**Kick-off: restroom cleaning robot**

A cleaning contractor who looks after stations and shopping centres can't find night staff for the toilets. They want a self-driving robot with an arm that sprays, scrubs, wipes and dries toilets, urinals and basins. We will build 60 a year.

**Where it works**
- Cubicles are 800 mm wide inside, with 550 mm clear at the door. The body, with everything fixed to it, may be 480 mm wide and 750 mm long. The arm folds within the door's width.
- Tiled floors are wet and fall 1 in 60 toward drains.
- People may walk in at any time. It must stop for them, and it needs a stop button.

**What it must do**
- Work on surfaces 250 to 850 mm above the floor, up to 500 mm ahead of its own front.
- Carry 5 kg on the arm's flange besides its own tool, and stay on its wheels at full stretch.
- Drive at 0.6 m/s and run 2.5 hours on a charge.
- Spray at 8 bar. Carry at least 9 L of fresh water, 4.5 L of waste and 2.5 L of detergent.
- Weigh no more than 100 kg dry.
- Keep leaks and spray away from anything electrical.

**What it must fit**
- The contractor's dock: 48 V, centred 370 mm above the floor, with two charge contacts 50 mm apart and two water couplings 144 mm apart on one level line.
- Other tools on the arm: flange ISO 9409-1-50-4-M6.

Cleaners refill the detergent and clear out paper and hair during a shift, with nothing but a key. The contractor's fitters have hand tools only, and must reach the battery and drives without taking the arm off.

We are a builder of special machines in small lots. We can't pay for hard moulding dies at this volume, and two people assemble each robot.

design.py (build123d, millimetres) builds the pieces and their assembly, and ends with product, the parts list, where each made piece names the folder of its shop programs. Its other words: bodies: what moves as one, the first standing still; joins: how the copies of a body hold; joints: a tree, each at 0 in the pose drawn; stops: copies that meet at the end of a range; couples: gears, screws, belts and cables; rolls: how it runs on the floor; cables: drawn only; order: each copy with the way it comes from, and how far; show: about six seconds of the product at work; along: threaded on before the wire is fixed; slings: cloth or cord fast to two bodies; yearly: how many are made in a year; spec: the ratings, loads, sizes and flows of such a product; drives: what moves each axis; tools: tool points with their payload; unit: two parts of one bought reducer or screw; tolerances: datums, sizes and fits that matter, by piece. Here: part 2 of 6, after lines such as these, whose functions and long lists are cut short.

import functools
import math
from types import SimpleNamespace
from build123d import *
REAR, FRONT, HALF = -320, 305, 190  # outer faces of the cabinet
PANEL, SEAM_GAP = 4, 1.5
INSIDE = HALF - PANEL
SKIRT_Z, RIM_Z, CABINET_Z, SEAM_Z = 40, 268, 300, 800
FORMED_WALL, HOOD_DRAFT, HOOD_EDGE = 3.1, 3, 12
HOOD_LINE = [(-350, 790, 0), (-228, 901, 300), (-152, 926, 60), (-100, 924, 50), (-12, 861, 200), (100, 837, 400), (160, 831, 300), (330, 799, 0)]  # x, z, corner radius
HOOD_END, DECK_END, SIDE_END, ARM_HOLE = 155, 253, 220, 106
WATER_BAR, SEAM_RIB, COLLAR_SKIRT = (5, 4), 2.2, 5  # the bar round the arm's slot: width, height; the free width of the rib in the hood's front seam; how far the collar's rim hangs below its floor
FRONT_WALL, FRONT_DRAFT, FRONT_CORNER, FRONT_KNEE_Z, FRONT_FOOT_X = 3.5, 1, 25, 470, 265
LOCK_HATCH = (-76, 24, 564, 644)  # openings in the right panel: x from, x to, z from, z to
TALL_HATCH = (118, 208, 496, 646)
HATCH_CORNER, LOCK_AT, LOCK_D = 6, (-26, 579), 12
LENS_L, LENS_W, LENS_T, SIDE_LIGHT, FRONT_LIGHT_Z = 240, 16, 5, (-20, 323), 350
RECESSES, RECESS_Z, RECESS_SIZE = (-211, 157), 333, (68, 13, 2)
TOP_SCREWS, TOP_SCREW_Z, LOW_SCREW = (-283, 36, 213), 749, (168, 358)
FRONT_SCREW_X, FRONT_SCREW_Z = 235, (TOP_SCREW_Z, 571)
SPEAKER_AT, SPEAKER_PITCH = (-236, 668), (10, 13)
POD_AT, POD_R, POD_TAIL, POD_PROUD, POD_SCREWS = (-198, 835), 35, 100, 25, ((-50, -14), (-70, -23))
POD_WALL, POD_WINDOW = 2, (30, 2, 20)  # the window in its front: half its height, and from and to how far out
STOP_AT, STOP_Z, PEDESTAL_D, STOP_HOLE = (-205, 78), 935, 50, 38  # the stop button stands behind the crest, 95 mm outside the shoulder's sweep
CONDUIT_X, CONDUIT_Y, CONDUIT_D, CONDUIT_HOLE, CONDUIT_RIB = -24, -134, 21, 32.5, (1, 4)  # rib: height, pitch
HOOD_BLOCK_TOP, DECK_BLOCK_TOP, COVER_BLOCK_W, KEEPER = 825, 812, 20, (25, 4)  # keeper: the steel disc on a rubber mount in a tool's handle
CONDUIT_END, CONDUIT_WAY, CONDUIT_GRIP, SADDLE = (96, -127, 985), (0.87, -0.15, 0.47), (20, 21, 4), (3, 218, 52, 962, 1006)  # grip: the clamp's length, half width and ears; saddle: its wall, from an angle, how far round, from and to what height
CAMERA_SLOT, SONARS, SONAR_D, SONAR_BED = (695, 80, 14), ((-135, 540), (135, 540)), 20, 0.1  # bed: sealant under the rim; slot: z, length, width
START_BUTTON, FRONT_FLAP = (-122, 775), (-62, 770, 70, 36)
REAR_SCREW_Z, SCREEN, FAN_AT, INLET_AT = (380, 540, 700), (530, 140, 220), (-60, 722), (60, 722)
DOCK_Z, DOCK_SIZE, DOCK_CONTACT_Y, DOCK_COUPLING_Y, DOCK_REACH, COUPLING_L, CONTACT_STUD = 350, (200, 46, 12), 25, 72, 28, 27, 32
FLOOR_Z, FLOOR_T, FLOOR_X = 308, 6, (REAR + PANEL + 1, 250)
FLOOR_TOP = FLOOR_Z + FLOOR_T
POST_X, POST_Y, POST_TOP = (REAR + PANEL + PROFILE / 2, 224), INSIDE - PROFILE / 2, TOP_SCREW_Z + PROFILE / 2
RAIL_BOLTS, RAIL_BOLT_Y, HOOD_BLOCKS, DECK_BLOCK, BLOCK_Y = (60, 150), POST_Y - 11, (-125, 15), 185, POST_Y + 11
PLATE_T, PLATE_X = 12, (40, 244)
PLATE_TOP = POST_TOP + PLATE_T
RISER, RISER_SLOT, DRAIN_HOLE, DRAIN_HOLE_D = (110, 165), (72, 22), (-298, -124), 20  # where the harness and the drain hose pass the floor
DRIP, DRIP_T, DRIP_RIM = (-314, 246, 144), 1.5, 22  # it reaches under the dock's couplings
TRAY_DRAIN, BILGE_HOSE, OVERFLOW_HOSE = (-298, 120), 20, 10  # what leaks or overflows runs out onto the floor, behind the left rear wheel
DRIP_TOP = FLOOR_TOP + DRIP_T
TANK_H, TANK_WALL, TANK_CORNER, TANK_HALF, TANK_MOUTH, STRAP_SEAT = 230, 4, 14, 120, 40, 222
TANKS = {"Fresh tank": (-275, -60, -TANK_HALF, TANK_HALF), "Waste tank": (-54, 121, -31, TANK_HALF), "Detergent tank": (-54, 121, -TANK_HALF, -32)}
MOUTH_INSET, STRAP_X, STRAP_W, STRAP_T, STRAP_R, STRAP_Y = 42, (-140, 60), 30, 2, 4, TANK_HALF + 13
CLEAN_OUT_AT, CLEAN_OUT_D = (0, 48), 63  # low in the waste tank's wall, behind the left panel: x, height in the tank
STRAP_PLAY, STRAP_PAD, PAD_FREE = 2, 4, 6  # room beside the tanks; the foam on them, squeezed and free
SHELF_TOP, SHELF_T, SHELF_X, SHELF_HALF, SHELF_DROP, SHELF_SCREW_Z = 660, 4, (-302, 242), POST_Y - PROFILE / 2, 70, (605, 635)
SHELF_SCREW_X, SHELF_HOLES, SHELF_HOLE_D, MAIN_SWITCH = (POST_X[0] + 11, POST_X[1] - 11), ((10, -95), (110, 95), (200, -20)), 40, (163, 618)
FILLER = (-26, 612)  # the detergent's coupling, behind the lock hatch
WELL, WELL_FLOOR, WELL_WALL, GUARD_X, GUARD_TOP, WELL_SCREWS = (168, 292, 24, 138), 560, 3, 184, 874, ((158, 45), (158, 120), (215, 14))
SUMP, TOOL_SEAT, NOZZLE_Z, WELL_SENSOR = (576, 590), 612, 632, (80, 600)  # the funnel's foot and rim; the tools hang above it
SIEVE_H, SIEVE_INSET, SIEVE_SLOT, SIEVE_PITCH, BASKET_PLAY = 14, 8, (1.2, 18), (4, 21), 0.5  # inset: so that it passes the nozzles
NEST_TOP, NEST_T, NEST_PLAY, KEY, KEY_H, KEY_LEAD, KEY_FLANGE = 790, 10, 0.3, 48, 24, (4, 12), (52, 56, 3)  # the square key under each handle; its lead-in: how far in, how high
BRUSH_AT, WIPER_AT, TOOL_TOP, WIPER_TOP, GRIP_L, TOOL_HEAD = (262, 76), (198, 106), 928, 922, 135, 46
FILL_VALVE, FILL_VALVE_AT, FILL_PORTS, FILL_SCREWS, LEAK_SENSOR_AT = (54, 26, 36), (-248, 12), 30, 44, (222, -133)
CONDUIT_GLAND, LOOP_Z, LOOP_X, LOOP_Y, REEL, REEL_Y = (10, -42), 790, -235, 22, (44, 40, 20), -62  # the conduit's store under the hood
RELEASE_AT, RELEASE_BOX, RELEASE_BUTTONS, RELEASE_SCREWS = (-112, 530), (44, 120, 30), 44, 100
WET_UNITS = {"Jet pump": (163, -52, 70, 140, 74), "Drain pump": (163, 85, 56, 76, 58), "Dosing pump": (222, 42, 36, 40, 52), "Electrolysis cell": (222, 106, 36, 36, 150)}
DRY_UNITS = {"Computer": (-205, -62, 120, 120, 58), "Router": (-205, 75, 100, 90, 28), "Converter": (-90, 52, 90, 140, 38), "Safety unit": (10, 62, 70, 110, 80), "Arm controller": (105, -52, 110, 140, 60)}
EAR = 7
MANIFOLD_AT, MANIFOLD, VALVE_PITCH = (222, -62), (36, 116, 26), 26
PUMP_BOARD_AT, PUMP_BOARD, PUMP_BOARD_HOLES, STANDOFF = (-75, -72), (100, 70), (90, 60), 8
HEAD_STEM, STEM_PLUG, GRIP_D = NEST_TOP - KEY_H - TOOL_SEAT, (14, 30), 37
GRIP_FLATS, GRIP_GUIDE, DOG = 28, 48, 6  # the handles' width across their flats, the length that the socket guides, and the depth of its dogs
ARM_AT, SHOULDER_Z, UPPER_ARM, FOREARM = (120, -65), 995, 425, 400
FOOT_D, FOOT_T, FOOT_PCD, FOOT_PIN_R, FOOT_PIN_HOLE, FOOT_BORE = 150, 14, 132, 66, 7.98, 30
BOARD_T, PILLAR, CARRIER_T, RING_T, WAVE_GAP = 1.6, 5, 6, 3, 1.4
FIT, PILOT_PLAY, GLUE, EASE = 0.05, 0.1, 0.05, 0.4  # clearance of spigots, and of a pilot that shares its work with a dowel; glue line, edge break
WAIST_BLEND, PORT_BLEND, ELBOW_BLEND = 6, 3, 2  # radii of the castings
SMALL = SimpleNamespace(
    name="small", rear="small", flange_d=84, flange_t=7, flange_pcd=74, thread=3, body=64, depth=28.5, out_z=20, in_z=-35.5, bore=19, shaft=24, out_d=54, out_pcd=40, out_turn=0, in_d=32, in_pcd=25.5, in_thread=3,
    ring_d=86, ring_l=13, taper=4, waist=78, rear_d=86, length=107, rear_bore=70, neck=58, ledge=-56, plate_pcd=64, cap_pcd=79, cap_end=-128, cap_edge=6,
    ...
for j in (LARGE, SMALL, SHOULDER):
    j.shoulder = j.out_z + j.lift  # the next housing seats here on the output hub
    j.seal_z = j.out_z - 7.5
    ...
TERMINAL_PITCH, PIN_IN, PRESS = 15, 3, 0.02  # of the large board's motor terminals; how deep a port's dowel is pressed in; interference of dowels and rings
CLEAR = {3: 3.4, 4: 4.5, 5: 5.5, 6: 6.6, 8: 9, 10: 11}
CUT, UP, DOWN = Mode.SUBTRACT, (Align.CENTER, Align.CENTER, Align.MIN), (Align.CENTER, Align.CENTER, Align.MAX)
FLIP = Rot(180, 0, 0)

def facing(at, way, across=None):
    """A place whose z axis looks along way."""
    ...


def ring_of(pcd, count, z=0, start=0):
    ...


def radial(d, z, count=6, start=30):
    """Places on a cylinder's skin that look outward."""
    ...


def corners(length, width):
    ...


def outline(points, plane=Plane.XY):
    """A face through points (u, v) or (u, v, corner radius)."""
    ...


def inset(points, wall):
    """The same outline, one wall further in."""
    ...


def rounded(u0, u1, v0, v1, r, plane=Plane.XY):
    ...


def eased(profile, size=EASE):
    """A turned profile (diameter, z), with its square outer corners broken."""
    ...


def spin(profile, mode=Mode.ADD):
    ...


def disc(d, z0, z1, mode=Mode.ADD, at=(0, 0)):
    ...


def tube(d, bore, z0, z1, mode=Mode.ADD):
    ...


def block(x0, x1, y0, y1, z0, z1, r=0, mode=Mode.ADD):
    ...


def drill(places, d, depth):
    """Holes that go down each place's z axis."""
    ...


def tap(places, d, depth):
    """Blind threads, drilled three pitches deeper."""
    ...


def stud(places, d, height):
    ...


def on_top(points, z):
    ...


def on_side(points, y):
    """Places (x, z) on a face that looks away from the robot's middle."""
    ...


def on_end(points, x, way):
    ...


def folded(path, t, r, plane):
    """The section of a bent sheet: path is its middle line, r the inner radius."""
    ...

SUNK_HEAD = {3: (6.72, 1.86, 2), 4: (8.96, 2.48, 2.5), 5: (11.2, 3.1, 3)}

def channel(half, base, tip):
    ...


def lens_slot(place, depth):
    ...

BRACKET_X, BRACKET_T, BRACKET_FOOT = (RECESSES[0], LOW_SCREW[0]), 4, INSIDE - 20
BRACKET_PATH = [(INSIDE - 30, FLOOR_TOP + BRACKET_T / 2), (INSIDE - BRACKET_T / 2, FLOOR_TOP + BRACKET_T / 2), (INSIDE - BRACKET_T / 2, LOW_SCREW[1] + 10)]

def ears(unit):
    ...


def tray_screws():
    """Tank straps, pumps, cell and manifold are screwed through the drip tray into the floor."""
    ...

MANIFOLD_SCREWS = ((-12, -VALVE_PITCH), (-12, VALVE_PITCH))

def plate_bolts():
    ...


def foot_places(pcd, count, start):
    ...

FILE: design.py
def make_arm_plate():
    x0, x1, y0, y1 = WELL
    with BuildPart() as plate:
        block(*PLATE_X, 1 - INSIDE, INSIDE - 1, POST_TOP, PLATE_TOP, 4)
        block(x0 - 1, x1, y0 - 1, y1 + 1, POST_TOP, PLATE_TOP, 9, CUT)
        block(PLATE_X[0] + 20, x0 - 40, y0 + 15, y1 - 15, POST_TOP, PLATE_TOP, 12, CUT)  # lightening window
        drill(foot_places(0, 1, 0), FOOT_BORE, PLATE_T)
        drill(foot_places(FOOT_PCD, 4, 45), 8, PLATE_T)
        drill(foot_places(2 * FOOT_PIN_R, 2, 0), FOOT_PIN_HOLE, PLATE_T)
        drill(plate_bolts(), CLEAR[6], PLATE_T)
        drill(on_top([(DECK_BLOCK, y) for y in (-BLOCK_Y, BLOCK_Y)], PLATE_TOP), CLEAR[4], PLATE_T)
        drill(on_top(WELL_SCREWS, PLATE_TOP), 4, PLATE_T)
    return plate.part


def make_panel_bracket():
    with BuildPart() as bracket:
        extrude(folded(BRACKET_PATH, BRACKET_T, BRACKET_T, Plane.YZ.offset(-12)), 24, dir=(1, 0, 0))
        drill([Pos(0, BRACKET_FOOT, FLOOR_TOP + BRACKET_T)], CLEAR[4], BRACKET_T)
        drill(on_side([(0, RECESS_Z), (0, LOW_SCREW[1])], INSIDE), 4, BRACKET_T)
    return bracket.part


SHELF_PATH = channel(SHELF_HALF - SHELF_T / 2, SHELF_TOP - SHELF_T / 2, SHELF_TOP - SHELF_DROP)


def pump_board_screws(z):
    return on_top([(PUMP_BOARD_AT[0] + x, PUMP_BOARD_AT[1] + y) for x, y in corners(*PUMP_BOARD_HOLES)], z)


def fill_valve_screws():
    return on_top([(FILL_VALVE_AT[0] + dx, FILL_VALVE_AT[1]) for dx in (-FILL_SCREWS / 2, FILL_SCREWS / 2)], SHELF_TOP)


def make_electronics_shelf():
    """It parts the wet room below from the electronics above; the water hose passes that room inside the closed conduit."""
    with BuildPart() as shelf:
        extrude(folded(SHELF_PATH, SHELF_T, SHELF_T, Plane.YZ.offset(SHELF_X[0])), SHELF_X[1] - SHELF_X[0], dir=(1, 0, 0))
        block(WELL[0] - 4, WELL[1], WELL[2] - 4, WELL[3] + 0.01, SHELF_TOP - SHELF_T - 1, SHELF_TOP, 4, CUT)
        drill(on_side([FILLER], -SHELF_HALF), 16.5, SHELF_T)
        for y in (-SHELF_HALF, SHELF_HALF):
            drill(on_side([(x, z) for x in SHELF_SCREW_X for z in SHELF_SCREW_Z], y), CLEAR[4], SHELF_T)
        drill(on_side([MAIN_SWITCH], -SHELF_HALF), 22.3, SHELF_T)
        drill(on_top(SHELF_HOLES, SHELF_TOP), SHELF_HOLE_D, SHELF_T)
        drill(on_top([CONDUIT_GLAND], SHELF_TOP), 25.5, SHELF_T)
        drill(fill_valve_screws(), CLEAR[4], SHELF_T)
        drill(on_top([p for unit in DRY_UNITS.values() for p in ears(unit)], SHELF_TOP), 4, SHELF_T)
        drill(pump_board_screws(SHELF_TOP), 3, SHELF_T)
    return shelf.part


# ================================================================ liquids
DRIP_PATHS = (channel(DRIP[2] - DRIP_T / 2, FLOOR_TOP + DRIP_T / 2, FLOOR_TOP + DRIP_RIM),
              [(x, z) for x, z in ((DRIP[0] + DRIP_T / 2, FLOOR_TOP + DRIP_RIM), (DRIP[0] + DRIP_T / 2, FLOOR_TOP + DRIP_T / 2), (DRIP[1] - DRIP_T / 2, FLOOR_TOP + DRIP_T / 2), (DRIP[1] - DRIP_T / 2, FLOOR_TOP + DRIP_RIM))])


def make_drip_tray():
    x0, x1, half = DRIP
    relief = 3 * DRIP_T  # the corners and the screws are bedded in sealant, which isn't drawn
    with BuildPart() as tray:
        extrude(folded(DRIP_PATHS[0], DRIP_T, DRIP_T, Plane.YZ.offset(x0 + relief)), x1 - x0 - 2 * relief, dir=(1, 0, 0))
        extrude(folded(DRIP_PATHS[1], DRIP_T, DRIP_T, Plane.XZ.offset(half - relief)), 2 * (half - relief), dir=(0, 1, 0))
        drill(on_top(tray_screws(), DRIP_TOP), CLEAR[4], DRIP_T)
        drill(on_top([DRAIN_HOLE, TRAY_DRAIN], DRIP_TOP), DRAIN_HOLE_D, DRIP_T)
    return tray.part


BUSH_D, BUSH_END, DRAIN_TAIL, OVERFLOW_SEAT = DRAIN_HOLE_D - 0.6, FLOOR_Z - DRIP_TOP - 1, FLOOR_Z - DRIP_TOP - 20, 20


def make_standpipe():
    """Bonded into the tray, it takes a hose and a cable through the floor, above the height of the tray's rim."""
    with BuildPart() as pipe:
        spin([(16, DRIP_RIM + 2), (BUSH_D, DRIP_RIM + 2), (BUSH_D, 2), (25, 2), (25, 0), (BUSH_D, 0), (BUSH_D, BUSH_END), (16, BUSH_END)])
    return pipe.part


def make_tray_drain():
    """Bonded into the tray; its lip keeps enough water back for the leak sensor. A bridge holds the overflow hose above its mouth."""
    with BuildPart() as drain:
        spin([(19, 1.5), (25, 1.5), (25, 0), (BUSH_D, 0), (BUSH_D, BUSH_END), (18, BUSH_END), (18, DRAIN_TAIL + 5), (19, DRAIN_TAIL + 5), (17.6, DRAIN_TAIL), (15.6, DRAIN_TAIL), (15.6, -1)])
        for side in (-1, 1):
            extrude(outline([(side * u, z) for u, z in ((9.7, 1), (12.2, 1), (12.2, 8), (6.5, OVERFLOW_SEAT), (6.5, OVERFLOW_SEAT - 6), (9.7, 7))], Plane.YZ), 1.5, both=True)
        tube(OVERFLOW_HOSE + 5, OVERFLOW_HOSE - 0.2, OVERFLOW_SEAT - 8, OVERFLOW_SEAT)
    return drain.part


def tank_body(name, wall=0):
    """Its strap lies in a groove across the top."""
    x0, x1, y0, y1 = TANKS[name]
    half, r, x = (x1 - x0) / 2, TANK_CORNER + 2, min(STRAP_X, key=lambda x: abs(2 * x - x0 - x1)) - (x0 + x1) / 2
    groove = [(x + 29, TANK_H, r), (x + STRAP_W / 2 + 2, STRAP_SEAT, 5), (x - STRAP_W / 2 - 2, STRAP_SEAT, 5), (x - 29, TANK_H, r)]
    with BuildPart() as body:
        extrude(outline(inset([(-half, 0, r), (half, 0, r), (half, TANK_H, r), *groove, (-half, TANK_H, r)], wall), Plane.XZ), (y1 - y0) / 2 - wall, both=True)
        fillet(body.edges().group_by(Axis.Y)[0] + body.edges().group_by(Axis.Y)[-1], TANK_CORNER - wall)
    return body.part


def tank_mouth(name):
    x0, x1 = TANKS[name][:2]
    return Pos((MOUTH_INSET - (x1 - x0) / 2), 0, TANK_H)


def clean_out():
    x0, x1, y0, y1 = TANKS["Waste tank"]
    return on_side([(CLEAN_OUT_AT[0] - (x0 + x1) / 2, CLEAN_OUT_AT[1])], (y1 - y0) / 2)[0]


def make_tank(name):
    with BuildPart() as tank:
        add(tank_body(name))
        add(tank_body(name, TANK_WALL), mode=CUT)
        drill([tank_mouth(name)], TANK_MOUTH, TANK_WALL)
        if name == "Waste tank":
            drill([clean_out()], CLEAN_OUT_D, TANK_WALL)
    return tank.part


def make_clean_out_plug():
    """Its wing nut spreads a rubber ring behind the tank's wall."""
    with BuildPart() as plug:
        spin([(0, 3), (CLEAN_OUT_D + 10, 3), (CLEAN_OUT_D + 10, 0), (CLEAN_OUT_D + 1, 0), (CLEAN_OUT_D + 1, -14), (CLEAN_OUT_D - 3, -16), (0, -16)])
        disc(14, 3, 12)
        block(-20, 20, -2, 2, 5, 18, 1.5)
    return plug.part


LID_PORTS = {"dip tube": (0, -12), "inlet": (0, 12), "level": (12, 0), "overflow": (-12, 0)}


def make_tank_lid(strainer):
    """A rubber plug with four ports, of which the overflow is also the vent; a dip tube, and a level sender whose float runs the whole depth of the tank.
    The waste's dip tube has no strainer, so that the dock sucks out all that came in."""
    with BuildPart() as lid:
        spin(eased([(0, 8), (TANK_MOUTH + 10, 8), (TANK_MOUTH + 10, 0), (TANK_MOUTH + 1, 0), (TANK_MOUTH + 1, -10), (0, -10)], 1))
        stud(on_top(LID_PORTS.values(), 8), 11, 10)
        drill([Pos(*LID_PORTS["overflow"], 18)], OVERFLOW_HOSE - 2, 28)
        disc(8, -10, 8 - TANK_H, at=LID_PORTS["dip tube"])
        if strainer:
            disc(14, 36 - TANK_H, 6 - TANK_H, at=LID_PORTS["dip tube"])
        disc(6, -10, 8 - TANK_H, at=(9, 0))
        disc(18, 32 - TANK_H, 12 - TANK_H, at=(9, 0))  # the float, in the empty tank
    return lid.part


STRAP_LEG, STRAP_UNDER = TANK_HALF + STRAP_PLAY + STRAP_T / 2, DRIP_TOP + STRAP_SEAT + STRAP_PAD
STRAP_PATH = [(y * side, z) for side in (-1, 1) for y, z in ((STRAP_Y + 7, DRIP_TOP + STRAP_T / 2), (STRAP_LEG, DRIP_TOP + STRAP_T / 2), (STRAP_LEG, STRAP_UNDER + STRAP_T / 2))[::-side]]


def make_tank_strap():
    with BuildPart() as strap:
        extrude(folded(STRAP_PATH, STRAP_T, STRAP_R, Plane.YZ.offset(-STRAP_W / 2)), STRAP_W, dir=(1, 0, 0))
        drill(on_top([(0, -STRAP_Y), (0, STRAP_Y)], DRIP_TOP + STRAP_T), CLEAR[4], STRAP_T)
    return strap.part


def mounting_ears(unit, thick):
    _, _, length, width, _ = unit
    wide = min(length, 30)
    block(-wide / 2, wide / 2, -width / 2 - EAR - 5, width / 2 + EAR + 5, 0, thick, 4)
    drill(on_top([(0, -width / 2 - EAR), (0, width / 2 + EAR)], thick), CLEAR[4], thick)


def make_pump(name):
    """Motor and pump head on a rubber foot; the two ports look up."""
    _, _, length, width, high = unit = WET_UNITS[name]
    with BuildPart() as pump:
        mounting_ears(unit, 3)
        block(-length / 2, length / 2, -width / 2, -width / 6, 2, high - 10, 5)
        block(-8, 8, -width / 2, width / 2, 2, 12)
        with Locations(facing((0, -width / 6, (high - 6) / 2), (0, 1, 0))):
            Cylinder(min(length, high - 12) / 2 - 3, width * 2 / 3, align=UP)
        stud(on_top([(-length / 4, -width / 3), (length / 4, -width / 3)], high - 10), 10, 10)
    return pump.part


def make_electrolysis_cell():
    _, _, d, _, high = unit = WET_UNITS["Electrolysis cell"]
    with BuildPart() as cell:
        mounting_ears(unit, 3)
        spin([(0, 2), (d, 2), (d, 20), (d - 4, 20), (d - 4, high - 28), (d, high - 28), (d, high - 10), (0, high - 10)])
        stud(ring_of(20, 3, high - 10, 60), 10, 10)  # inlet, outlet and the electrodes' plug
    return cell.part


SEATS = [(3, (k - 1.5) * VALVE_PITCH) for k in range(4)]
*VALVES, INLET = SEATS  # jet nozzle, brush rinse and wiper rinse; the pump's hose comes from above
GALLERY = on_side([(3, 9)], -MANIFOLD[1] / 2) + on_side([(3, 9)], MANIFOLD[1] / 2)  # both ends are plugged


def make_manifold():
    length, width, high = MANIFOLD
    with BuildPart() as manifold:
        block(-length / 2, length / 2, -width / 2, width / 2, 0, high, 3)
        drill(GALLERY, 10, 9)
        drill(GALLERY, 9, 13)
        drill(GALLERY, 8, width / 2 + 3)
        drill(on_top(SEATS, high), 10, 8)
        drill(on_top(SEATS, high), 9, 11)
        drill(on_top(SEATS, high), 5, high - 9)
        drill(on_top(MANIFOLD_SCREWS, high), CLEAR[4], high)
    return manifold.part


def make_valve():
    with BuildPart() as valve:
        with BuildSketch():
            RegularPolygon(7, 6, major_radius=False)
        extrude(amount=8)
        spin([(0, -7), (10, -7), (10, 8), (20, 8), (20, 40), (11, 40), (11, 52), (0, 52)])
    return valve.part


def make_push_in_fitting(thread, tube_d, deep):
    with BuildPart() as fitting:
        spin([(tube_d - 2, -deep), (thread, -deep), (thread, 0), (thread + 4, 0), (thread + 4, 10), (thread + 2, 12), (tube_d - 2, 12)])
    return fitting.part


def make_dosing_tee():
    """It is pushed onto the jet pump's inlet; the branch for the detergent has a non-return valve."""
    with BuildPart() as tee:
        disc(15, -8, 30)
        with Locations(facing((0, 0, 12), (0, 1, 0))):
            Cylinder(6, 28, align=UP)
        disc(9.95, -8, 0, CUT)
    return tee.part


def make_fill_valve():
    """It hangs under the shelf, with both ports looking down."""
    length, width, high = FILL_VALVE
    with BuildPart() as valve:
        block(-length / 2, length / 2, -width / 2, width / 2, 10 - high, 0, 3)
        stud(on_top([(-FILL_PORTS / 2, 0), (FILL_PORTS / 2, 0)], -high), 14, 10)
        drill(on_top([(-FILL_SCREWS / 2, 0), (FILL_SCREWS / 2, 0)], 0), 4, 9)
    return valve.part


def make_rinse_nozzle():
    """It is screwed into the well's wall at z = 0; its push-in elbow swivels, and looks along -y."""
    with BuildPart() as nozzle:
        spin([(0, -9), (7, -9), (10, -7), (10, 0), (14, 0), (14, 26), (0, 26)])
        with Locations(facing((0, 0, 19), (0, -1, 0))):
            Cylinder(6, 17, align=UP)
    return nozzle.part


# ================================================================ electronics
def make_electronic_unit(name):
    """A finned case with an ear at each end and a row of sockets that look up."""
    _, _, length, width, high = unit = DRY_UNITS[name]
    with BuildPart() as case:
        mounting_ears(unit, 3)
        block(-length / 2, length / 2, -width / 2, width / 2, 0, high, 4)
        block(length / 2 - 20, length / 2, -width / 2, width / 2, high - 12, high, mode=CUT)
        with Locations(*on_top([(length / 2 - 10, y) for y in (-36, -18, 0, 18, 36)], high - 12)):
            Box(12, 14, 12, align=UP)
        if name in ("Safety unit", "Arm controller", "Computer"):  # the terminals of the safety circuit
            block(length / 2, length / 2 + 6, -39, 39, high - 36, high - 24)
        with Locations(*on_top([(x - 10, 0) for x in range(20 - length // 2, length // 2 - 15, 10)], high)):
            Box(4, width, 8, mode=CUT)
    return case.part


def make_pump_board():
    with BuildPart() as board:
        block(-PUMP_BOARD[0] / 2, PUMP_BOARD[0] / 2, -PUMP_BOARD[1] / 2, PUMP_BOARD[1] / 2, 0, BOARD_T, 3)
        drill(on_top(corners(*PUMP_BOARD_HOLES), BOARD_T), 3.2, BOARD_T)
    return board.part


def make_panel_unit(profile):
    """A round unit that sits in a panel's hole: the panel's outer face is z = 0."""
    with BuildPart() as unit:
        spin(eased(profile, 0.5))
    return unit.part


def make_coupling():
    return make_panel_unit([(6, DOCK_REACH - DOCK_SIZE[2]), (14, DOCK_REACH - DOCK_SIZE[2]), (14, 5), (22, 5), (22, 0), (16, 0), (16, -COUPLING_L), (6, -COUPLING_L)])


def make_main_switch():
    with BuildPart() as switch:
        spin(eased([(0, 8), (38, 8), (38, 0), (22, 0), (22, -SHELF_T), (0, -SHELF_T)], 0.5))
        block(-4, 4, -17, 17, 8, 20, 3)
        disc(22, 0, -42)
    return switch.part


def make_switch_boot():
    """It is stretched over the main switch's terminals, and closes round the two cables."""
    with BuildPart() as boot:
        spin(eased([(20.8, -14), (27, -14), (27, -50), (0, -50), (0, -46), (20.8, -46)], 1))
        drill(on_top([(-5, 0), (5, 0)], -46), 9, 4)
    return boot.part


def make_box_unit(length, width, high, r=3):
    with BuildPart() as unit:
        block(-length / 2, length / 2, -width / 2, width / 2, 0, high, r)
    return unit.part


def make_fan():
    with BuildPart() as fan:
        block(-40, 40, -40, 40, 0, 25, 4)
        disc(76, 2, 25, CUT)
        tube(76, 34, 0, 2, CUT)
        with Locations(*ring_of(54, 4, 1, 45)):
            Box(26, 4, 2)
        disc(34, 0, 22)
        for d in (20, 34, 48, 62):  # finger guard
            tube(d + 3, d, 23.5, 25)
        with Locations(*[Rot(0, 0, a) * Pos(0, 0, 24.25) for a in (45, 135)]):
            Box(80, 2, 1.5)
        with Locations(*[p * Rot(40, 0, 0) for p in ring_of(52, 7, 13)]):
            Box(20, 20, 1.2)
        drill([Pos(x, y, 25) for x, y in corners(71.5, 71.5)], 3.4, 25)
    return fan.part


def make_front_camera():
    """A depth camera that stands upright behind its slot."""
    _, length, width = CAMERA_SLOT
    with BuildPart() as camera:
        block(-13, 13, -length / 2 - 6, length / 2 + 6, -25, 0, 6)
        block(0.3 - width / 2, width / 2 - 0.3, 0.3 - length / 2, length / 2 - 0.3, 0, FRONT_WALL - 1, 4)
    return camera.part


def make_screen():
    _, wide, high = SCREEN
    with BuildPart() as screen:
        block(-wide / 2 - 8, wide / 2 + 8, -high / 2 - 8, high / 2 + 8, -PANEL - 9, -PANEL, 4)
        block(0.3 - wide / 2, wide / 2 - 0.3, 0.3 - high / 2, high / 2 - 0.3, -PANEL, 0, 5)
    return screen.part


DOCK_CONTACTS, DOCK_COUPLINGS = [(-DOCK_CONTACT_Y, 0), (DOCK_CONTACT_Y, 0)], [(-DOCK_COUPLING_Y, 0), (DOCK_COUPLING_Y, 0)]


def make_dock_block():
    length, width, thick = DOCK_SIZE
    with BuildPart() as dock:
        block(-length / 2, length / 2, -width / 2, width / 2, 0, thick, 10)
        drill(on_top(DOCK_CONTACTS, thick), 24.5, 3)
        drill(on_top(DOCK_CONTACTS, thick), CLEAR[6], thick)
        drill(on_top(DOCK_COUPLINGS, thick), 16.5, thick)
    return dock.part


def contact_profile():
    return eased([(0, 5), (24, 5), (24, 0), (6.4, 0), (6.4, -10), (4.6, -10), (4.6, -12), (6, -12), (6, -CONTACT_STUD), (0, -CONTACT_STUD)], 0.6)


def make_charging_contact():
    with BuildPart() as contact:
        spin(contact_profile())
    return contact.part


BRASS_NUT = (6, 10, 5.2)  # ISO 4032: thread, across flats, height
LUG_LIFT = 1.6 + BRASS_NUT[2]  # a washer lies under it, and the brass nut that passes the current from the stud


def make_cable_lug():
    """DIN 46234 6-6; its barrel looks along +y."""
    with BuildPart() as lug:
        disc(11, 0, 1)
        block(-3, 3, 0, 14, 0, 1)
        with Locations(facing((0, 9, 3), (0, 1, 0))):
            Cylinder(2.9, 7, align=UP)
        disc(6.4, 0, 1, CUT)
    return lug.part


def make_terminal_boot():
    """It grips the washer, and covers stud, nuts and lug; its snout closes round the cable."""
    snout = facing((0, 0, LUG_LIFT + 3), (0, 1, 0))
    with BuildPart() as boot:
        disc(20, 0, 22)
        stud([snout], 14, 26)
        disc(11.3, 0, 20, CUT)
        drill([snout * FLIP], 10, 18)
        drill([snout * FLIP], 5, 26)
    return boot.part


# ================================================================ cabinet covers
def side_screws(side):
    """The visible screws of a side panel, and those sunk in its two recesses."""
    return on_side([(x, TOP_SCREW_Z) for x in TOP_SCREWS] + [LOW_SCREW], side * HALF) + on_side([(x, RECESS_Z) for x in BRACKET_X], side * (HALF - RECESS_SIZE[2]))


def speaker_holes():
    rows = ((1, range(-3, 4)), (0, range(-1, 4)), (-1, range(0, 3)), (-2, range(1, 2)))
    return [(SPEAKER_AT[0] + SPEAKER_PITCH[0] * k, SPEAKER_AT[1] + SPEAKER_PITCH[1] * row) for row, ks in rows for k in ks]


def recesses(side):
    length, high, _ = RECESS_SIZE
    return [rounded(x - length / 2, x + length / 2, RECESS_Z - high / 2, RECESS_Z + high / 2, 3.5, Plane.XZ.offset(-side * HALF)) for x in RECESSES]


def make_side_panel(side):
    """The right one (-1) has the hatches and the speaker."""
    face = Plane.XZ.offset(-side * HALF)
    with BuildPart() as panel:
        extrude(rounded(REAR, SIDE_END, CABINET_Z, SEAM_Z - SEAM_GAP / 2, 2, face), PANEL, dir=(0, -side, 0))
        extrude(recesses(side), RECESS_SIZE[2], dir=(0, -side, 0), mode=CUT)
        lens_slot(on_side([SIDE_LIGHT], side * HALF)[0], PANEL)
        drill(side_screws(side), 5, PANEL)
        if side < 0:
            for opening in (LOCK_HATCH, TALL_HATCH):
                extrude(rounded(*opening, HATCH_CORNER, face), PANEL, dir=(0, 1, 0), mode=CUT)
            drill(on_side(speaker_holes(), -HALF), 3, PANEL)
    return panel.part


def make_hatch(opening):
    x0, x1, z0, z1 = opening
    with BuildPart() as hatch:
        extrude(rounded(x0 + SEAM_GAP, x1 - SEAM_GAP, z0 + SEAM_GAP, z1 - SEAM_GAP, HATCH_CORNER - SEAM_GAP, Plane.XZ.offset(HALF)), PANEL, dir=(0, 1, 0))
        if opening == LOCK_HATCH:
            drill(on_side([LOCK_AT], -HALF), LOCK_D + 0.2, PANEL)
    return hatch.part


# Gooseneck hinge: its origin is the upper edge of the opening on the panel's inner face, y looks inward.
HINGE_PIVOT, HINGE_W, HINGE_R, HINGE_OPEN = (4, 20), 30, (24, 27), 90


def make_hinge_leaf():
    y, z = HINGE_PIVOT
    with BuildPart() as leaf:
        block(-HINGE_W / 2 - 8, HINGE_W / 2 + 8, 0, 8, z - 8, z + 16)
        block(-HINGE_W / 2 - 0.1, HINGE_W / 2 + 0.1, 0, 8, z - 8, z + 8, mode=CUT)
        with Locations(facing((0, y, z), (1, 0, 0))):
            Cylinder(1.5, HINGE_W + 2)
    return leaf.part


def make_hinge_arm():
    (y, z), (inner, outer) = HINGE_PIVOT, HINGE_R
    leg = HINGE_OPEN - 90 - math.degrees(math.atan2(y, z) - math.asin(1.5 / math.hypot(y, z)))  # it meets the panel's edge when open
    with BuildPart() as arm:
        with BuildSketch(Plane.YZ):
            with Locations((y, z)):
                Circle(outer)
                Circle(inner, mode=CUT)
            with Locations(Pos(y, z) * Rot(0, 0, leg)):
                with Locations((0, 1.5)):
                    Rectangle(80, 40, align=(Align.CENTER, Align.MIN), mode=CUT)
                Rectangle(inner + 1, 3, align=(Align.MIN, Align.CENTER))
                Circle(3.5)
                Circle(1.52, mode=CUT)
            Rectangle(40, 200, align=(Align.MAX, Align.CENTER), mode=CUT)
            with Locations((0, z - inner - 1)):
                Rectangle(3, 20, align=(Align.MIN, Align.MAX))
        extrude(amount=HINGE_W / 2, both=True)
    return arm.part


TONGUE_Z = -2 * PANEL - 0.5  # the tongue passes the hatch stop with 0.5 to spare


def make_lock_plug():
    with BuildPart() as plug:
        disc(8, 1.5, TONGUE_Z)
        block(-3, 3, -3, 3, TONGUE_Z - 1.8, TONGUE_Z, 1)
        drill([Pos(0, 0, TONGUE_Z - 1.8) * FLIP], 4, 6.5)
        block(-0.6, 0.6, -2.5, 2.5, -3, 1.5, mode=CUT)
    return plug.part


def make_lock_tongue():
    """It reaches down behind the hatch stop."""
    with BuildPart() as tongue:
        block(-6, 6, -23, 6, TONGUE_Z - 2, TONGUE_Z, 4)
        block(-3.05, 3.05, -3.05, 3.05, -3 * PANEL, 0, 1, CUT)
    return tongue.part


def make_hatch_stop():
    with BuildPart() as strip:
        block(-30, 30, -12, 5, 0, PANEL, 2)
    return strip.part


def make_light_lens():
    with BuildPart() as lens:
        block(-LENS_L / 2, LENS_L / 2, -LENS_W / 2, LENS_W / 2, 0, LENS_T, 4)
    return lens.part


def vent_slots(at):
    return [(at[0] + dy, at[1], 2 * math.sqrt(36 ** 2 - dy ** 2)) for dy in range(-30, 31, 10)]

def fan_screws(x):
    return on_end([(FAN_AT[0] + d, FAN_AT[1] + d) for d in (-35.75, 35.75)], x, -1)


def rear_screws():
    return on_end([(y, z) for y in (-POST_Y, POST_Y) for z in REAR_SCREW_Z], REAR, -1)


def release_holes(pitch):
    return on_end([(RELEASE_AT[0], RELEASE_AT[1] + dz) for dz in (-pitch / 2, pitch / 2)], REAR, -1)


def make_release_box():
    """It lies behind the rear panel."""
    wide, high, deep = RELEASE_BOX
    with BuildPart() as box:
        block(-wide / 2, wide / 2, -high / 2, high / 2, 0, deep, 4)
        stud([Pos(0, y, 0) * FLIP for y in (-RELEASE_BUTTONS / 2, RELEASE_BUTTONS / 2)], 19, PANEL - 0.5)
        drill([Pos(0, y, 0) * FLIP for y in (-RELEASE_SCREWS / 2, RELEASE_SCREWS / 2)], 4, 9)
    return box.part


DOCK_PLACE = on_end([(0, DOCK_Z)], REAR, -1)[0]


def make_rear_panel():
    face, top, (z, wide, high) = Plane.YZ.offset(REAR), SEAM_Z - SEAM_GAP / 2, SCREEN
    half = [(INSIDE - 0.5, CABINET_Z, 2), (INSIDE - 0.5, top, 2), (INSIDE - 14, top, 4), (INSIDE - 14, top + 11, 4)]
    with BuildPart() as panel:
        extrude(outline(half + [(-y, z, r) for y, z, r in half[::-1]], face), PANEL, dir=(1, 0, 0))
        extrude(rounded(-wide / 2, wide / 2, z - high / 2, z + high / 2, 5, face), PANEL, dir=(1, 0, 0), mode=CUT)
        with BuildSketch(face):
            for y, z, length in vent_slots(FAN_AT) + vent_slots(INLET_AT):
                with Locations((y, z)):
                    SlotOverall(length, 6, rotation=90)
        extrude(amount=PANEL, mode=CUT)
        drill(rear_screws() + fan_screws(REAR) + release_holes(RELEASE_SCREWS), 5, PANEL)
        drill(release_holes(RELEASE_BUTTONS), 20, PANEL)
        drill([DOCK_PLACE * p for p in on_top(DOCK_CONTACTS, 0)], CLEAR[6], PANEL)
        drill([DOCK_PLACE * p for p in on_top(DOCK_COUPLINGS, 0)], 16.5, PANEL)
    return panel.part


def hood_side(wall, z):
    return HALF - wall - (z - SEAM_Z) * math.tan(math.radians(HOOD_DRAFT))


@functools.cache
def hood_body(wall):
    """Hood and deck as one form, which runs on past their edges; with a wall, its inside."""
    (x0, _, _), (x1, _, _), low, high = HOOD_LINE[0], HOOD_LINE[-1], SEAM_Z - 60, SEAM_Z + 200
    with BuildPart() as body:
        extrude(outline(inset([*HOOD_LINE, (x1, low), (x0, low)], wall), Plane.XZ), HALF + 10, both=True)
        extrude(outline([(side * hood_side(wall, z), z) for side, z in ((-1, low), (1, low), (1, high), (-1, high))], Plane.YZ), 400, both=True, mode=Mode.INTERSECT)
        fillet([e for e in body.edges() if abs(e.center().Y) > 150 and min(v.Z for v in e.vertices()) > low + 20], HOOD_EDGE - wall)
    return body.part


def on_hood(x, y):
    """A place on the hood's skin that looks outward."""
    point, normal = max(hood_body(0).find_intersection_points(Axis((x, y, 0), (0, 0, 1))), key=lambda hit: hit[0].Z)
    return facing(point, normal, (0, 1, 0))


def pod_place(side):
    """On the hood's side wall: x to the front, z outward."""
    x, z = POD_AT
    tilt = math.radians(HOOD_DRAFT)
    return facing((x, side * hood_side(0, z), z), (0, side * math.cos(tilt), math.sin(tilt)), (1, 0, 0))


SCANNER_SCREWS = ((-18, 0), (18, 0))


def pod_holes(side, points, z=0):
    return [pod_place(side) * Pos(x, -side * y, z) for x, y in points]


def arm_slot(more=0):
    """Open toward the front under the sleeve's collar, so that the hood comes off rearward with the arm in place."""
    with BuildSketch() as slot:
        SlotCenterPoint((20, 0), (0, 0), ARM_HOLE + 2 * more)
    return Pos(*ARM_AT, SEAM_Z) * slot.sketch.face()


def make_hood():
    with BuildPart() as hood:
        add(hood_body(0))
        add(hood_body(FORMED_WALL), mode=CUT)
        block(REAR, HOOD_END, -2 * HALF, 2 * HALF, SEAM_Z + SEAM_GAP / 2, 2 * SEAM_Z, mode=Mode.INTERSECT)
        extrude(arm_slot(), SEAM_Z, dir=(0, 0, 1), mode=CUT)
        drill([on_hood(*STOP_AT) * Pos(0, 0, 1)], STOP_HOLE, FORMED_WALL + 4)
        drill([on_hood(CONDUIT_X, CONDUIT_Y)], CONDUIT_HOLE, FORMED_WALL + 2)
        for side in (-1, 1):
            drill(pod_holes(side, (*POD_SCREWS, *SCANNER_SCREWS)), 3.4, FORMED_WALL + 1)
            drill([pod_place(side)], 10, FORMED_WALL + 1)
    return hood.part


def well_opening(r):
    x0, x1, y0, y1 = WELL
    return rounded(x0 - 1, x1 + 1, y0 - 1, y1 + 1, r, Plane.XY.offset(SEAM_Z - SEAM_GAP / 2))


def make_deck_cover():
    with BuildPart() as deck:
        add(hood_body(0))
        add(hood_body(FORMED_WALL), mode=CUT)
        block(HOOD_END + SEAM_GAP, DECK_END, -2 * HALF, 2 * HALF, SEAM_Z + SEAM_GAP / 2, 2 * SEAM_Z, mode=Mode.INTERSECT)
        disc(ARM_HOLE, SEAM_Z, 2 * SEAM_Z, CUT, ARM_AT)
        extrude(well_opening(9), SEAM_Z, dir=(0, 0, 1), mode=CUT)
    return deck.part


def make_cover_block(z0, z1):
    """Cemented into hood or deck cover, screwed from below."""
    with BuildPart() as lug:
        extrude(outline([(-10, 0), (INSIDE - 0.5 - BLOCK_Y, 0), (INSIDE - 0.5 - BLOCK_Y, SEAM_Z - z0, 4), (hood_side(FORMED_WALL, SEAM_Z + 3) - BLOCK_Y, SEAM_Z + 3 - z0),
                         (hood_side(FORMED_WALL, z1) - BLOCK_Y, z1 - z0), (-10, z1 - z0)], Plane.YZ), COVER_BLOCK_W / 2, both=True)
        drill([FLIP], 3.4, 16)
    return lug.part


def deck_z(x):
    (x0, z0, _), (x1, z1, _) = HOOD_LINE[-2:]
    return z0 + (z1 - z0) * (x - x0) / (x1 - x0)


def front_side(wall, x):
    return HALF - wall - (x - SIDE_END) * math.tan(math.radians(FRONT_DRAFT))


FRONT_LEAN = math.atan2(FRONT - FRONT_FOOT_X, FRONT_KNEE_Z - CABINET_Z)
FRONT_LIGHT = facing((FRONT_FOOT_X + (FRONT_LIGHT_Z - CABINET_Z) * math.tan(FRONT_LEAN), 0, FRONT_LIGHT_Z), (math.cos(FRONT_LEAN), 0, -math.sin(FRONT_LEAN)), (0, 1, 0))


@functools.cache
def front_body(wall):
    """The front cover's form, which runs on past its edges; with a wall, its inside."""
    back, low, high = SIDE_END - 20, CABINET_Z - 25, SEAM_Z + 60
    side_view = [(back, low), (FRONT_FOOT_X - 25 * math.tan(FRONT_LEAN), low), (FRONT, FRONT_KNEE_Z, 300), (FRONT, high), (back, high)]
    roof = [(x, deck_z(x) - wall / math.cos(math.atan(deck_z(0) - deck_z(1)))) for x in (back - 10, FRONT + 10)]
    with BuildPart() as body:
        extrude(outline(inset(side_view, wall), Plane.XZ), HALF + 10, both=True)
        extrude(outline([(x, side * front_side(wall, x)) for x, side in ((back, -1), (FRONT + 9, -1), (FRONT + 9, 1), (back, 1))]), high, dir=(0, 0, 1), mode=Mode.INTERSECT)
        fillet([e for e in body.edges() if abs(e.center().Y) > 150 and min(v.X for v in e.vertices()) > back + 20], FRONT_CORNER - wall)
        extrude(outline([*roof, (FRONT + 10, high + 10), (back - 10, high + 10)], Plane.XZ), 2 * HALF, both=True, mode=CUT)
        fillet([e for e in body.faces().sort_by(Axis.Z)[-1].edges() if e.center().X > back + 10], HOOD_EDGE - wall)
    return body.part


def front_screws():
    return [p for side in (-1, 1) for p in on_side([(FRONT_SCREW_X, z) for z in FRONT_SCREW_Z], side * front_side(0, FRONT_SCREW_X - 2.5))]


def front_openings():
    """The camera's slot and the label's recess."""
    (z, length, width), (y, flap_z, flap_w, flap_h), face = CAMERA_SLOT, FRONT_FLAP, Plane.YZ.offset(FRONT)
    return rounded(-width / 2, width / 2, z - length / 2, z + length / 2, 4, face), rounded(y - flap_w / 2, y + flap_w / 2, flap_z - flap_h / 2, flap_z + flap_h / 2, 4, face)


def make_front_cover():
    slot, recess = front_openings()
    with BuildPart() as cover:
        add(front_body(0))
        add(front_body(FRONT_WALL), mode=CUT)
        block(SIDE_END + SEAM_GAP, 2 * FRONT, -2 * HALF, 2 * HALF, CABINET_Z, 2 * SEAM_Z, mode=Mode.INTERSECT)
        block(0, DECK_END + SEAM_GAP, -2 * HALF, 2 * HALF, SEAM_Z - SEAM_GAP / 2, 2 * SEAM_Z, mode=CUT)
        extrude(well_opening(0), SEAM_Z, dir=(0, 0, 1), mode=CUT)  # square corners
        extrude(slot, FRONT_WALL, dir=(-1, 0, 0), mode=CUT)
        extrude(recess, 1, dir=(-1, 0, 0), mode=CUT)
        lens_slot(FRONT_LIGHT, FRONT_WALL + 0.5)
        drill(on_end([*SONARS, START_BUTTON], FRONT, 1), SONAR_D, FRONT_WALL)
        drill(front_screws(), 5, FRONT_WALL + 0.5)
    return cover.part


def make_side_scanner():
    with BuildPart() as scanner:
        spin(eased([(0, 0), (2 * POD_R - 8, 0), (2 * POD_R - 8, 6), (2 * POD_R - 12, 7), (2 * POD_R - 12, POD_PROUD - 5.5), (0, POD_PROUD - 5.5)], 0.8))
        drill([Pos(x, y, 0) * FLIP for x, y in SCANNER_SCREWS], 3, 7)
    return scanner.part


def make_pod(side):
    """A teardrop shell over the side scanner, which looks out through a window in its front."""
    with BuildSketch() as drop:
        Circle(POD_R)
        with Locations((1.5 - POD_TAIL, 1.5 - POD_R)):
            Circle(1.5)
        make_hull()
    with BuildPart() as pod:
        extrude(drop.sketch, POD_PROUD, dir=(0, 0, 1))
        fillet(pod.edges().group_by(Axis.Z)[-1], 1.2)
        disc(2 * (POD_R - POD_WALL), 0, POD_PROUD - 4, CUT)
        half, low, high = POD_WINDOW
        block(0, 2 * POD_R, -half, half, low, high, mode=CUT)
        drill([Pos(x, y, 0) * FLIP for x, y in POD_SCREWS], 2.3, 9)
        if side > 0:
            mirror(about=Plane.XZ, mode=Mode.REPLACE)
    return pod.part


def make_stop_pedestal():
    """Cemented on the hood's rear slope, it sets the stop button upright."""
    low = on_hood(*STOP_AT).position.Z - 20
    with BuildPart() as pedestal:
        disc(PEDESTAL_D, low, STOP_Z, at=STOP_AT)
        fillet(pedestal.edges().group_by(Axis.Z)[-1], 4)
        disc(STOP_HOLE - 2, low, STOP_Z - PANEL, CUT, STOP_AT)
        disc(22.5, low, STOP_Z, CUT, STOP_AT)
        add(hood_body(0), mode=CUT)
    return pedestal.part


def make_stop_head():
    with BuildPart() as head:
        spin(eased([(0, 11), (20, 11), (20, 15), (24, 17), (30, 19), (30, 25), (27, 27), (0, 27)]))
    return head.part


def conduit_path():
    """From the hood's guide to the mouth of the clamp."""
    start, way = on_hood(CONDUIT_X, CONDUIT_Y) * Pos(0, 0, 18), Vector(CONDUIT_WAY).normalized()
    return Spline(start.position, Vector(CONDUIT_END) - way * CONDUIT_GRIP[0], tangents=(Plane(start).z_dir, way)).edge()


def make_conduit_guide():
    """Its cap nut has ten flutes."""
    with BuildPart() as guide:
        spin(eased([(CONDUIT_D + 4, 25), (31, 25), (35, 22), (35, 9), (32, 9), (32, 7), (36, 7), (36, 1.4), (32, 1.4), (32, -12), (CONDUIT_D + 5, -12), (CONDUIT_D + 1, -4), (CONDUIT_D + 1, 18)], 0.5))
        with Locations(*ring_of(40, 10, 8)):
            Cylinder(3.8, 18, align=UP, mode=CUT)
    return guide.part


WELL_DRAIN = Pos((WELL[0] + WELL[1]) / 2, (WELL[2] + WELL[3]) / 2, WELL_FLOOR) * FLIP
RINSE_NOZZLES = [facing((x, WELL[2], NOZZLE_Z), (0, -1, 0), (1, 0, 0)) for x, _ in (BRUSH_AT, WIPER_AT)]  # each aims across its chamber at a tool's head
DRAIN_THREAD = 16


def well_section(wall, z, narrower=0):
    x0, x1, y0, y1 = WELL
    return rounded(x0 + wall, x1 - wall, y0 + wall + narrower, y1 - wall - narrower, max(8 - wall, 1), Plane.XY.offset(z))


def make_rinse_well():
    """Brush and wiper hang in its basket, above a funnel that drains dry, and each is sprayed by its own nozzle. Under the nozzles it narrows to the sieve.
    The wall toward the arm rises as a splash guard."""
    (x0, x1, y0, y1), t, (foot, rim), (x, y, _) = WELL, WELL_WALL, SUMP, WELL_DRAIN.position
    throat = lambda half, z: rounded(x - half, x + half, y - half, y + half, half - 1, Plane.XY.offset(z))
    neck, wide = rim + SIEVE_H + 2, rim + SIEVE_H + 14
    with BuildPart() as well:
        block(x0, x1, y0, y1, wide - 2, GUARD_TOP, 8)
        extrude(outline([(x0 - 1, deck_z(x0 - 1)), (x1 + 1, deck_z(x1 + 1)), (x1 + 1, GUARD_TOP), (x0 - 1, GUARD_TOP)], Plane.XZ), 2 * HALF, both=True, mode=CUT)
        loft([throat(13, foot - 5), well_section(0, rim - 4, SIEVE_INSET), well_section(0, neck - 2, SIEVE_INSET), well_section(0, wide - 2)], ruled=True)
        disc(DRAIN_THREAD + 10, WELL_FLOOR, foot - 4, at=(x, y))
        extrude(well_section(t, wide), GUARD_TOP - wide, dir=(0, 0, 1), mode=CUT)
        loft([well_section(t, rim, SIEVE_INSET), well_section(t, neck, SIEVE_INSET), well_section(t, wide)], ruled=True, mode=CUT)
        loft([throat(8, foot), well_section(t + 2.5, rim, SIEVE_INSET)], mode=CUT)  # it leaves a ledge for the basket
        extrude(outline([(GUARD_X, SEAM_Z), (DECK_END, SEAM_Z), (DECK_END, GUARD_TOP, 8), (GUARD_X, GUARD_TOP, 8)], Plane.XZ.offset(-y0)), t, dir=(0, 1, 0))
        block(x0 - 16, x0 + 1, y0 + 12, y1 - 12, PLATE_TOP, PLATE_TOP + 4, 3)
        block(WELL_SCREWS[2][0] - 15, WELL_SCREWS[2][0] + 15, y0 - 16, y0 + 1, PLATE_TOP, PLATE_TOP + 4, 3)
        drill(on_top(WELL_SCREWS, PLATE_TOP + 4), CLEAR[4], 4)
        stud([p * FLIP for p in RINSE_NOZZLES], 16, 8)
        drill(RINSE_NOZZLES, 9, 8)  # the cores of two threads M10 x 1
        drill([WELL_DRAIN], DRAIN_THREAD - 1.5, foot - WELL_FLOOR + 1)
    return well.part


def key_section(side, z, at=(0, 0)):
    return rounded(at[0] - side / 2, at[0] + side / 2, at[1] - side / 2, at[1] + side / 2, 4, Plane.XY.offset(z))


def make_well_basket():
    """Its top has a square nest for each tool's key. Its floor is a sieve that keeps paper and hair from the drain; it lifts out by the top of its partition, to be emptied."""
    (x, y, _), wall, floor, (slot, long), (dx, dy) = WELL_DRAIN.position, WELL_WALL + BASKET_PLAY, SUMP[1], SIEVE_SLOT, SIEVE_PITCH
    half, grip = (WELL[3] - WELL[2]) / 2 - wall - SIEVE_INSET, NEST_TOP + 24
    with BuildPart() as basket:
        extrude(well_section(wall, floor, SIEVE_INSET), SIEVE_H, dir=(0, 0, 1))
        extrude(well_section(wall + 2, floor + 2, SIEVE_INSET), SIEVE_H, dir=(0, 0, 1), mode=CUT)
        with Locations(*on_top([(x + side * (5 + dx * i), y + dy * (k - 1.5)) for side in (-1, 1) for i in range(13) for k in range(4)], floor)):
            Box(slot, long, 6, mode=CUT)
        extrude(outline([(y - half, floor + 1), (y + half, floor + 1), (y + half, grip, 8), (y - half, grip, 8)], Plane.YZ.offset(x)), WELL_WALL / 2, both=True)
        extrude(rounded(y - 25, y + 25, NEST_TOP + 3, grip - 5, 6, Plane.YZ.offset(x)), WELL_WALL, both=True, mode=CUT)
        for side in (-1, 1):  # ribs down both edges of the partition
            block(x - 6, x + 6, *sorted((y + side * half, y + side * (half - 2))), floor + 1, NEST_TOP - 1)
        extrude(well_section(wall, NEST_TOP - NEST_T), NEST_T, dir=(0, 0, 1))
        for at in (BRUSH_AT, WIPER_AT):
            extrude(key_section(KEY + 2 * NEST_PLAY, NEST_TOP - NEST_T, at), NEST_T, dir=(0, 0, 1), mode=CUT)
            loft([key_section(KEY + 2 * NEST_PLAY, NEST_TOP - 1, at), key_section(KEY + 2 * NEST_PLAY + 1, NEST_TOP, at)], mode=CUT)
        drill(on_top([(WIPER_AT[0], y - 28), (BRUSH_AT[0], y + 37)], NEST_TOP), 20, NEST_T)  # what drips on the top runs in here
    return basket.part


def make_well_seal():
    """Sealant between the well and the covers round it."""
    (x0, x1, y0, y1), low = WELL, SEAM_Z - SEAM_GAP / 2
    with BuildPart() as bead:
        extrude(outline([(x0 - 1, y0 - 1, 9), (x1 + 1, y0 - 1), (x1 + 1, y1 + 1), (x0 - 1, y1 + 1, 9)], Plane.XY.offset(low)), GUARD_TOP - low, dir=(0, 0, 1))
        block(x0, x1, y0, y1, low, GUARD_TOP, 8, CUT)
        extrude(outline([(x, deck_z(x) - down) for x, down in ((x0 - 2, 0.5), (x1 + 2, 0.5), (x1 + 2, 3), (x0 - 2, 3))], Plane.XZ), 2 * HALF, both=True, mode=Mode.INTERSECT)
    return bead.part


def make_seam_strip(side):
    """Under the hood's front edge, on each side of the arm."""
    with BuildPart() as strip:
        add(hood_body(0))
        block(HOOD_END, HOOD_END + SEAM_RIB, -HALF, HALF, SEAM_Z, 2 * SEAM_Z, mode=Mode.INTERSECT)
        add(hood_body(FORMED_WALL))
        add(hood_body(FORMED_WALL + 2), mode=CUT)
        block(HOOD_END - 10, HOOD_END + 8, *sorted((ARM_AT[1] + side * (ARM_HOLE / 2 + 1), side * (INSIDE - 10))), SEAM_Z, 2 * SEAM_Z, mode=Mode.INTERSECT)
    return strip.part


def make_water_bar():
    """On the hood, under the sleeve's collar: it leads what runs down the hood past the arm's slot."""
    wide, high = WATER_BAR
    with BuildPart() as bar:
        add(hood_body(-high))
        add(hood_body(0), mode=CUT)
        extrude(arm_slot(1 + wide), SEAM_Z, dir=(0, 0, 1), mode=Mode.INTERSECT)
        extrude(arm_slot(1), SEAM_Z, dir=(0, 0, 1), mode=CUT)
        block(REAR, HOOD_END, -HALF, HALF, SEAM_Z, 2 * SEAM_Z, mode=Mode.INTERSECT)
    return bar.part


def tool_key(top):
    """Under a handle whose top stands at that height: the key that places and clocks it in its nest, the flange that it hangs by, and the seat of the head's stem."""
    (lead, high), (length, width, thick), (hole, deep), seat = KEY_LEAD, KEY_FLANGE, STEM_PLUG, NEST_TOP - top
    block(-length / 2, length / 2, -width / 2, width / 2, seat, seat + thick, 6)
    loft([key_section(KEY - 2 * lead, seat - KEY_H), key_section(KEY, seat - KEY_H + high), key_section(KEY, seat)], ruled=True)
    extrude(key_section(KEY - 2 * lead - 4, seat - KEY_H), KEY_H, dir=(0, 0, 1), mode=CUT)
    disc(hole + 8, seat - KEY_H, seat)
    drill([Pos(0, 0, seat - KEY_H) * FLIP], hole + 0.2, deep)


def brush_handle_profile():
    d, seat = GRIP_D - 0.2, KEEPER[0] + 0.3
    return [(0, -KEEPER[1]), (seat, -KEEPER[1]), (seat, 0), (d - 3, 0), (d, -1.5), (d, -GRIP_GUIDE), (35, -GRIP_GUIDE - 8), (22, -GRIP_L), (0, -GRIP_L)]


KNOB_GROOVE, FLUTE = (35, -12, -10), (8, 17.5, 10)  # groove: root, from, to; flute: diameter, and its floor's distance from the axis at the top and at the stem


def make_brush_handle():
    with BuildPart() as handle:
        spin(brush_handle_profile())
        tube(GRIP_D + 2, *KNOB_GROOVE, CUT)
        for side in (-1, 1):  # two flats for the socket's dogs
            block(-GRIP_D, GRIP_D, *sorted((side * GRIP_FLATS / 2, side * GRIP_D)), -DOG - 0.5, 0, mode=CUT)
        d, top, low = FLUTE
        for side in (-1, 1):  # a flute down each side
            with Locations(facing((0, side * (top + low + d) / 2, -GRIP_L / 2), (0, side * (top - low), GRIP_L))):
                Cylinder(d / 2, GRIP_L + 2 * d, mode=CUT)
        tool_key(TOOL_TOP)
    return handle.part


def make_wiper_handle():
    """Its four corners are arcs of the socket's round liner, and the dogs drive it by two of its sides. Its top stays under the shoulder's sleeve"""
    end = TOOL_TOP - GRIP_L - WIPER_TOP
    with BuildPart() as handle:
        block(-GRIP_FLATS / 2, GRIP_FLATS / 2, -GRIP_FLATS / 2, GRIP_FLATS / 2, end, 0)
        spin([(0, end), (GRIP_D - 0.2, end), (GRIP_D - 0.2, -1.5), (GRIP_D - 3.2, 0), (0, 0)], Mode.INTERSECT)
        block(-11.5, 11.5, -11.5, 11.5, end + 6, -KEEPER[1] - 3, 2, CUT)
        disc(KEEPER[0] + 0.3, 0, -KEEPER[1], CUT)
        for y in (-GRIP_FLATS / 2, GRIP_FLATS / 2):
            drill(on_side([(0, end + 10)], y), 8, 3)  # drains
        drill(on_side([(-8, -11), (8, -11)], -GRIP_FLATS / 2), 3, 3)  # vents
        tool_key(WIPER_TOP)
    return handle.part


def make_cleaning_head(bristles):
    """A brush or a wiping pad on its stem, standing on z = 0."""
    rim = [(TOOL_HEAD - 8 * (k % 2), 8 * k) for k in range(9)] if bristles else [(TOOL_HEAD, 0), (TOOL_HEAD, 50), (20, 64)]
    plug, top = STEM_PLUG[0] - 0.1, HEAD_STEM + STEM_PLUG[1] - 2
    with BuildPart() as head:
        spin([(0, 0), *rim, (16, 70), (16, HEAD_STEM), (plug, HEAD_STEM), (plug, top), (0, top)])
    return head.part


# ================================================================ arm joints
def port_screws(j, d=None):
    """The six radial screws of a port, in the port's frame."""
    return radial(d or j.port_d - 0.8, j.port_depth / 2)


def port_pin(j):
    """The dowel that clocks a port, in the port's frame."""
    return Pos((j.port_bore + j.port_d) / 4 + 0.2, 0, 0)


def cut_port(j, place):
    """Bore, lead-in, dowel hole and countersunk holes of a port."""
    with Locations(place):
        Cylinder(j.port_bore / 2, j.port_depth, align=UP, mode=CUT)
        Cone(j.port_bore / 2 + 0.5, j.port_bore / 2, 0.5, align=UP, mode=CUT)
    drill([place * port_pin(j) * FLIP], j.port_pin[0] + 0.1, j.port_pin[1] - PIN_IN + 1)
    head = SUNK_HEAD[j.port_thread][0]
    seats = [place * p for p in port_screws(j)]
    drill(seats, CLEAR[j.port_thread], (j.port_d - j.port_bore) / 2 + 1)
    with Locations(*[p * Pos(0, 0, 1) for p in seats]):
        Cone(1, head / 2 + 1, head / 2, align=DOWN, mode=CUT)


def flange_screws(j, z=0):
    return ring_of(j.flange_pcd, 12, z, 15)


def output_screws(j, z):
    """Eleven screws; the twelfth place has a dowel."""
    return ring_of(j.out_pcd, 12, z, j.out_turn)[1:]


def output_pin(j):
    return ring_of(j.out_pcd, 12, j.out_z, j.out_turn)[0]


def rotor_screws(j, z):
    return [p * FLIP for p in ring_of(j.in_pcd, 3 if j is SMALL else 6, z)]


def plate_screws(j, z):
    return [p * FLIP for p in ring_of(j.plate_pcd, 3, z, 60)]


def brake_screws(j, z):
    return [p * FLIP for p in ring_of(j.brake_pcd, 3, z, 90)]


def board_screws(j, z):
    return [p * FLIP for p in ring_of(j.board_pcd, 3, z, 60 if j is SMALL else 30)]


def cap_screws(j, z):
    return [p * FLIP for p in ring_of(j.cap_pcd, 4, z, 45)]


def barrel_profile(j):
    back = 11 - j.length
    return [(j.ring_d, 0), (j.ring_d, -j.ring_l), (j.waist, -j.ring_l - j.taper), (j.waist, back + (j.rear_d - j.waist) / 2), (j.rear_d, back), (j.rear_d, -j.length)]


def housing_bores(j):
    """Diameter and depth of the reducer's seat, the stator's seat and the room round the windings."""
    return [(j.body, -j.depth - 1), (j.stator + GLUE, j.stack_z), (j.stator - 2, j.ledge if j.neck == j.stator - 2 else j.stack_z - j.windings - 1)]


def port_core(j, longer=0):
    """The room under the port, down to the barrel's skin."""
    with BuildPart() as room:
        with Locations(j.port * Pos(0, 0, -longer)):
            Cylinder(j.port_core / 2, j.port_face + longer - j.waist * 0.36, align=UP)
        spin([(0, 0), *((-d, z) for d, z in barrel_profile(j)), (0, -j.length)], CUT)
    return room.part


def housing_blank(j):
    """Barrel and side port, blended into each other as they are cast."""
    top, *waist, bottom = [(-d / 2, z) for d, z in barrel_profile(j)]
    with BuildPart() as blank:
        revolve(outline([(0, 0), top, *((*corner, WAIST_BLEND) for corner in waist), bottom, (0, -j.length)], Plane.XZ), Axis.Z)
        with Locations(j.port):
            Cylinder(j.port_d / 2, j.port_face, align=UP)
        fillet(blank.edges(Select.NEW), PORT_BLEND)
    return blank.part


def make_housing(j):
    (seat, seat_z), (stator, stator_z), (room, room_z) = housing_bores(j)
    z0, z1, wide, floor = j.slot
    with BuildPart() as housing:
        add(housing_blank(j))
        add(port_core(j), mode=CUT)
        spin([(0, 0), (seat + 1, 0), (seat, -0.5), (seat, seat_z), (stator, seat_z), (stator, stator_z), (room, stator_z), (room, room_z), (0, room_z)], CUT)
        spin([(0, 0), (j.neck, 0), (j.neck, j.ledge), (j.rear_bore, j.ledge), (j.rear_bore, 0.8 - j.length), (j.rear_bore + 1.6, -j.length), (0, -j.length)], CUT)
        cut_port(j, j.port)
        with BuildSketch(Plane.YZ.offset(floor)):  # way of the bus and its plugs from the port to the rear chamber
            with Locations((0, (z0 + z1) / 2)):
                SlotOverall(z0 - z1, wide, rotation=90)
        extrude(amount=j.port_face, mode=CUT)
        tap(flange_screws(j), j.thread, j.flange_screw - j.flange_t + 1.5)
        tap(plate_screws(j, j.ledge), 3, 11 - j.plate_flange)
        tap(cap_screws(j, -j.length), 3, 6)
    return housing.part


def hub_underside(j):
    """From the skirt's edge inward: seal seat, pilot on the reducer's output, and the seat of the hollow shaft."""
    return [(j.skirt, j.seal_z), (j.seal, j.seal_z), (j.seal, j.seal_z + 4), (j.body + 2, j.seal_z + 4), (j.body + 2, j.out_z - 2), (j.out_d + PILOT_PLAY, j.out_z - 2), (j.out_d + PILOT_PLAY, j.out_z),
            (j.shaft + 3, j.out_z), (j.shaft + 3, j.out_z + 2), (j.hollow[2] + GLUE, j.out_z + 2), (j.hollow[2] + GLUE, j.out_z + j.web)]
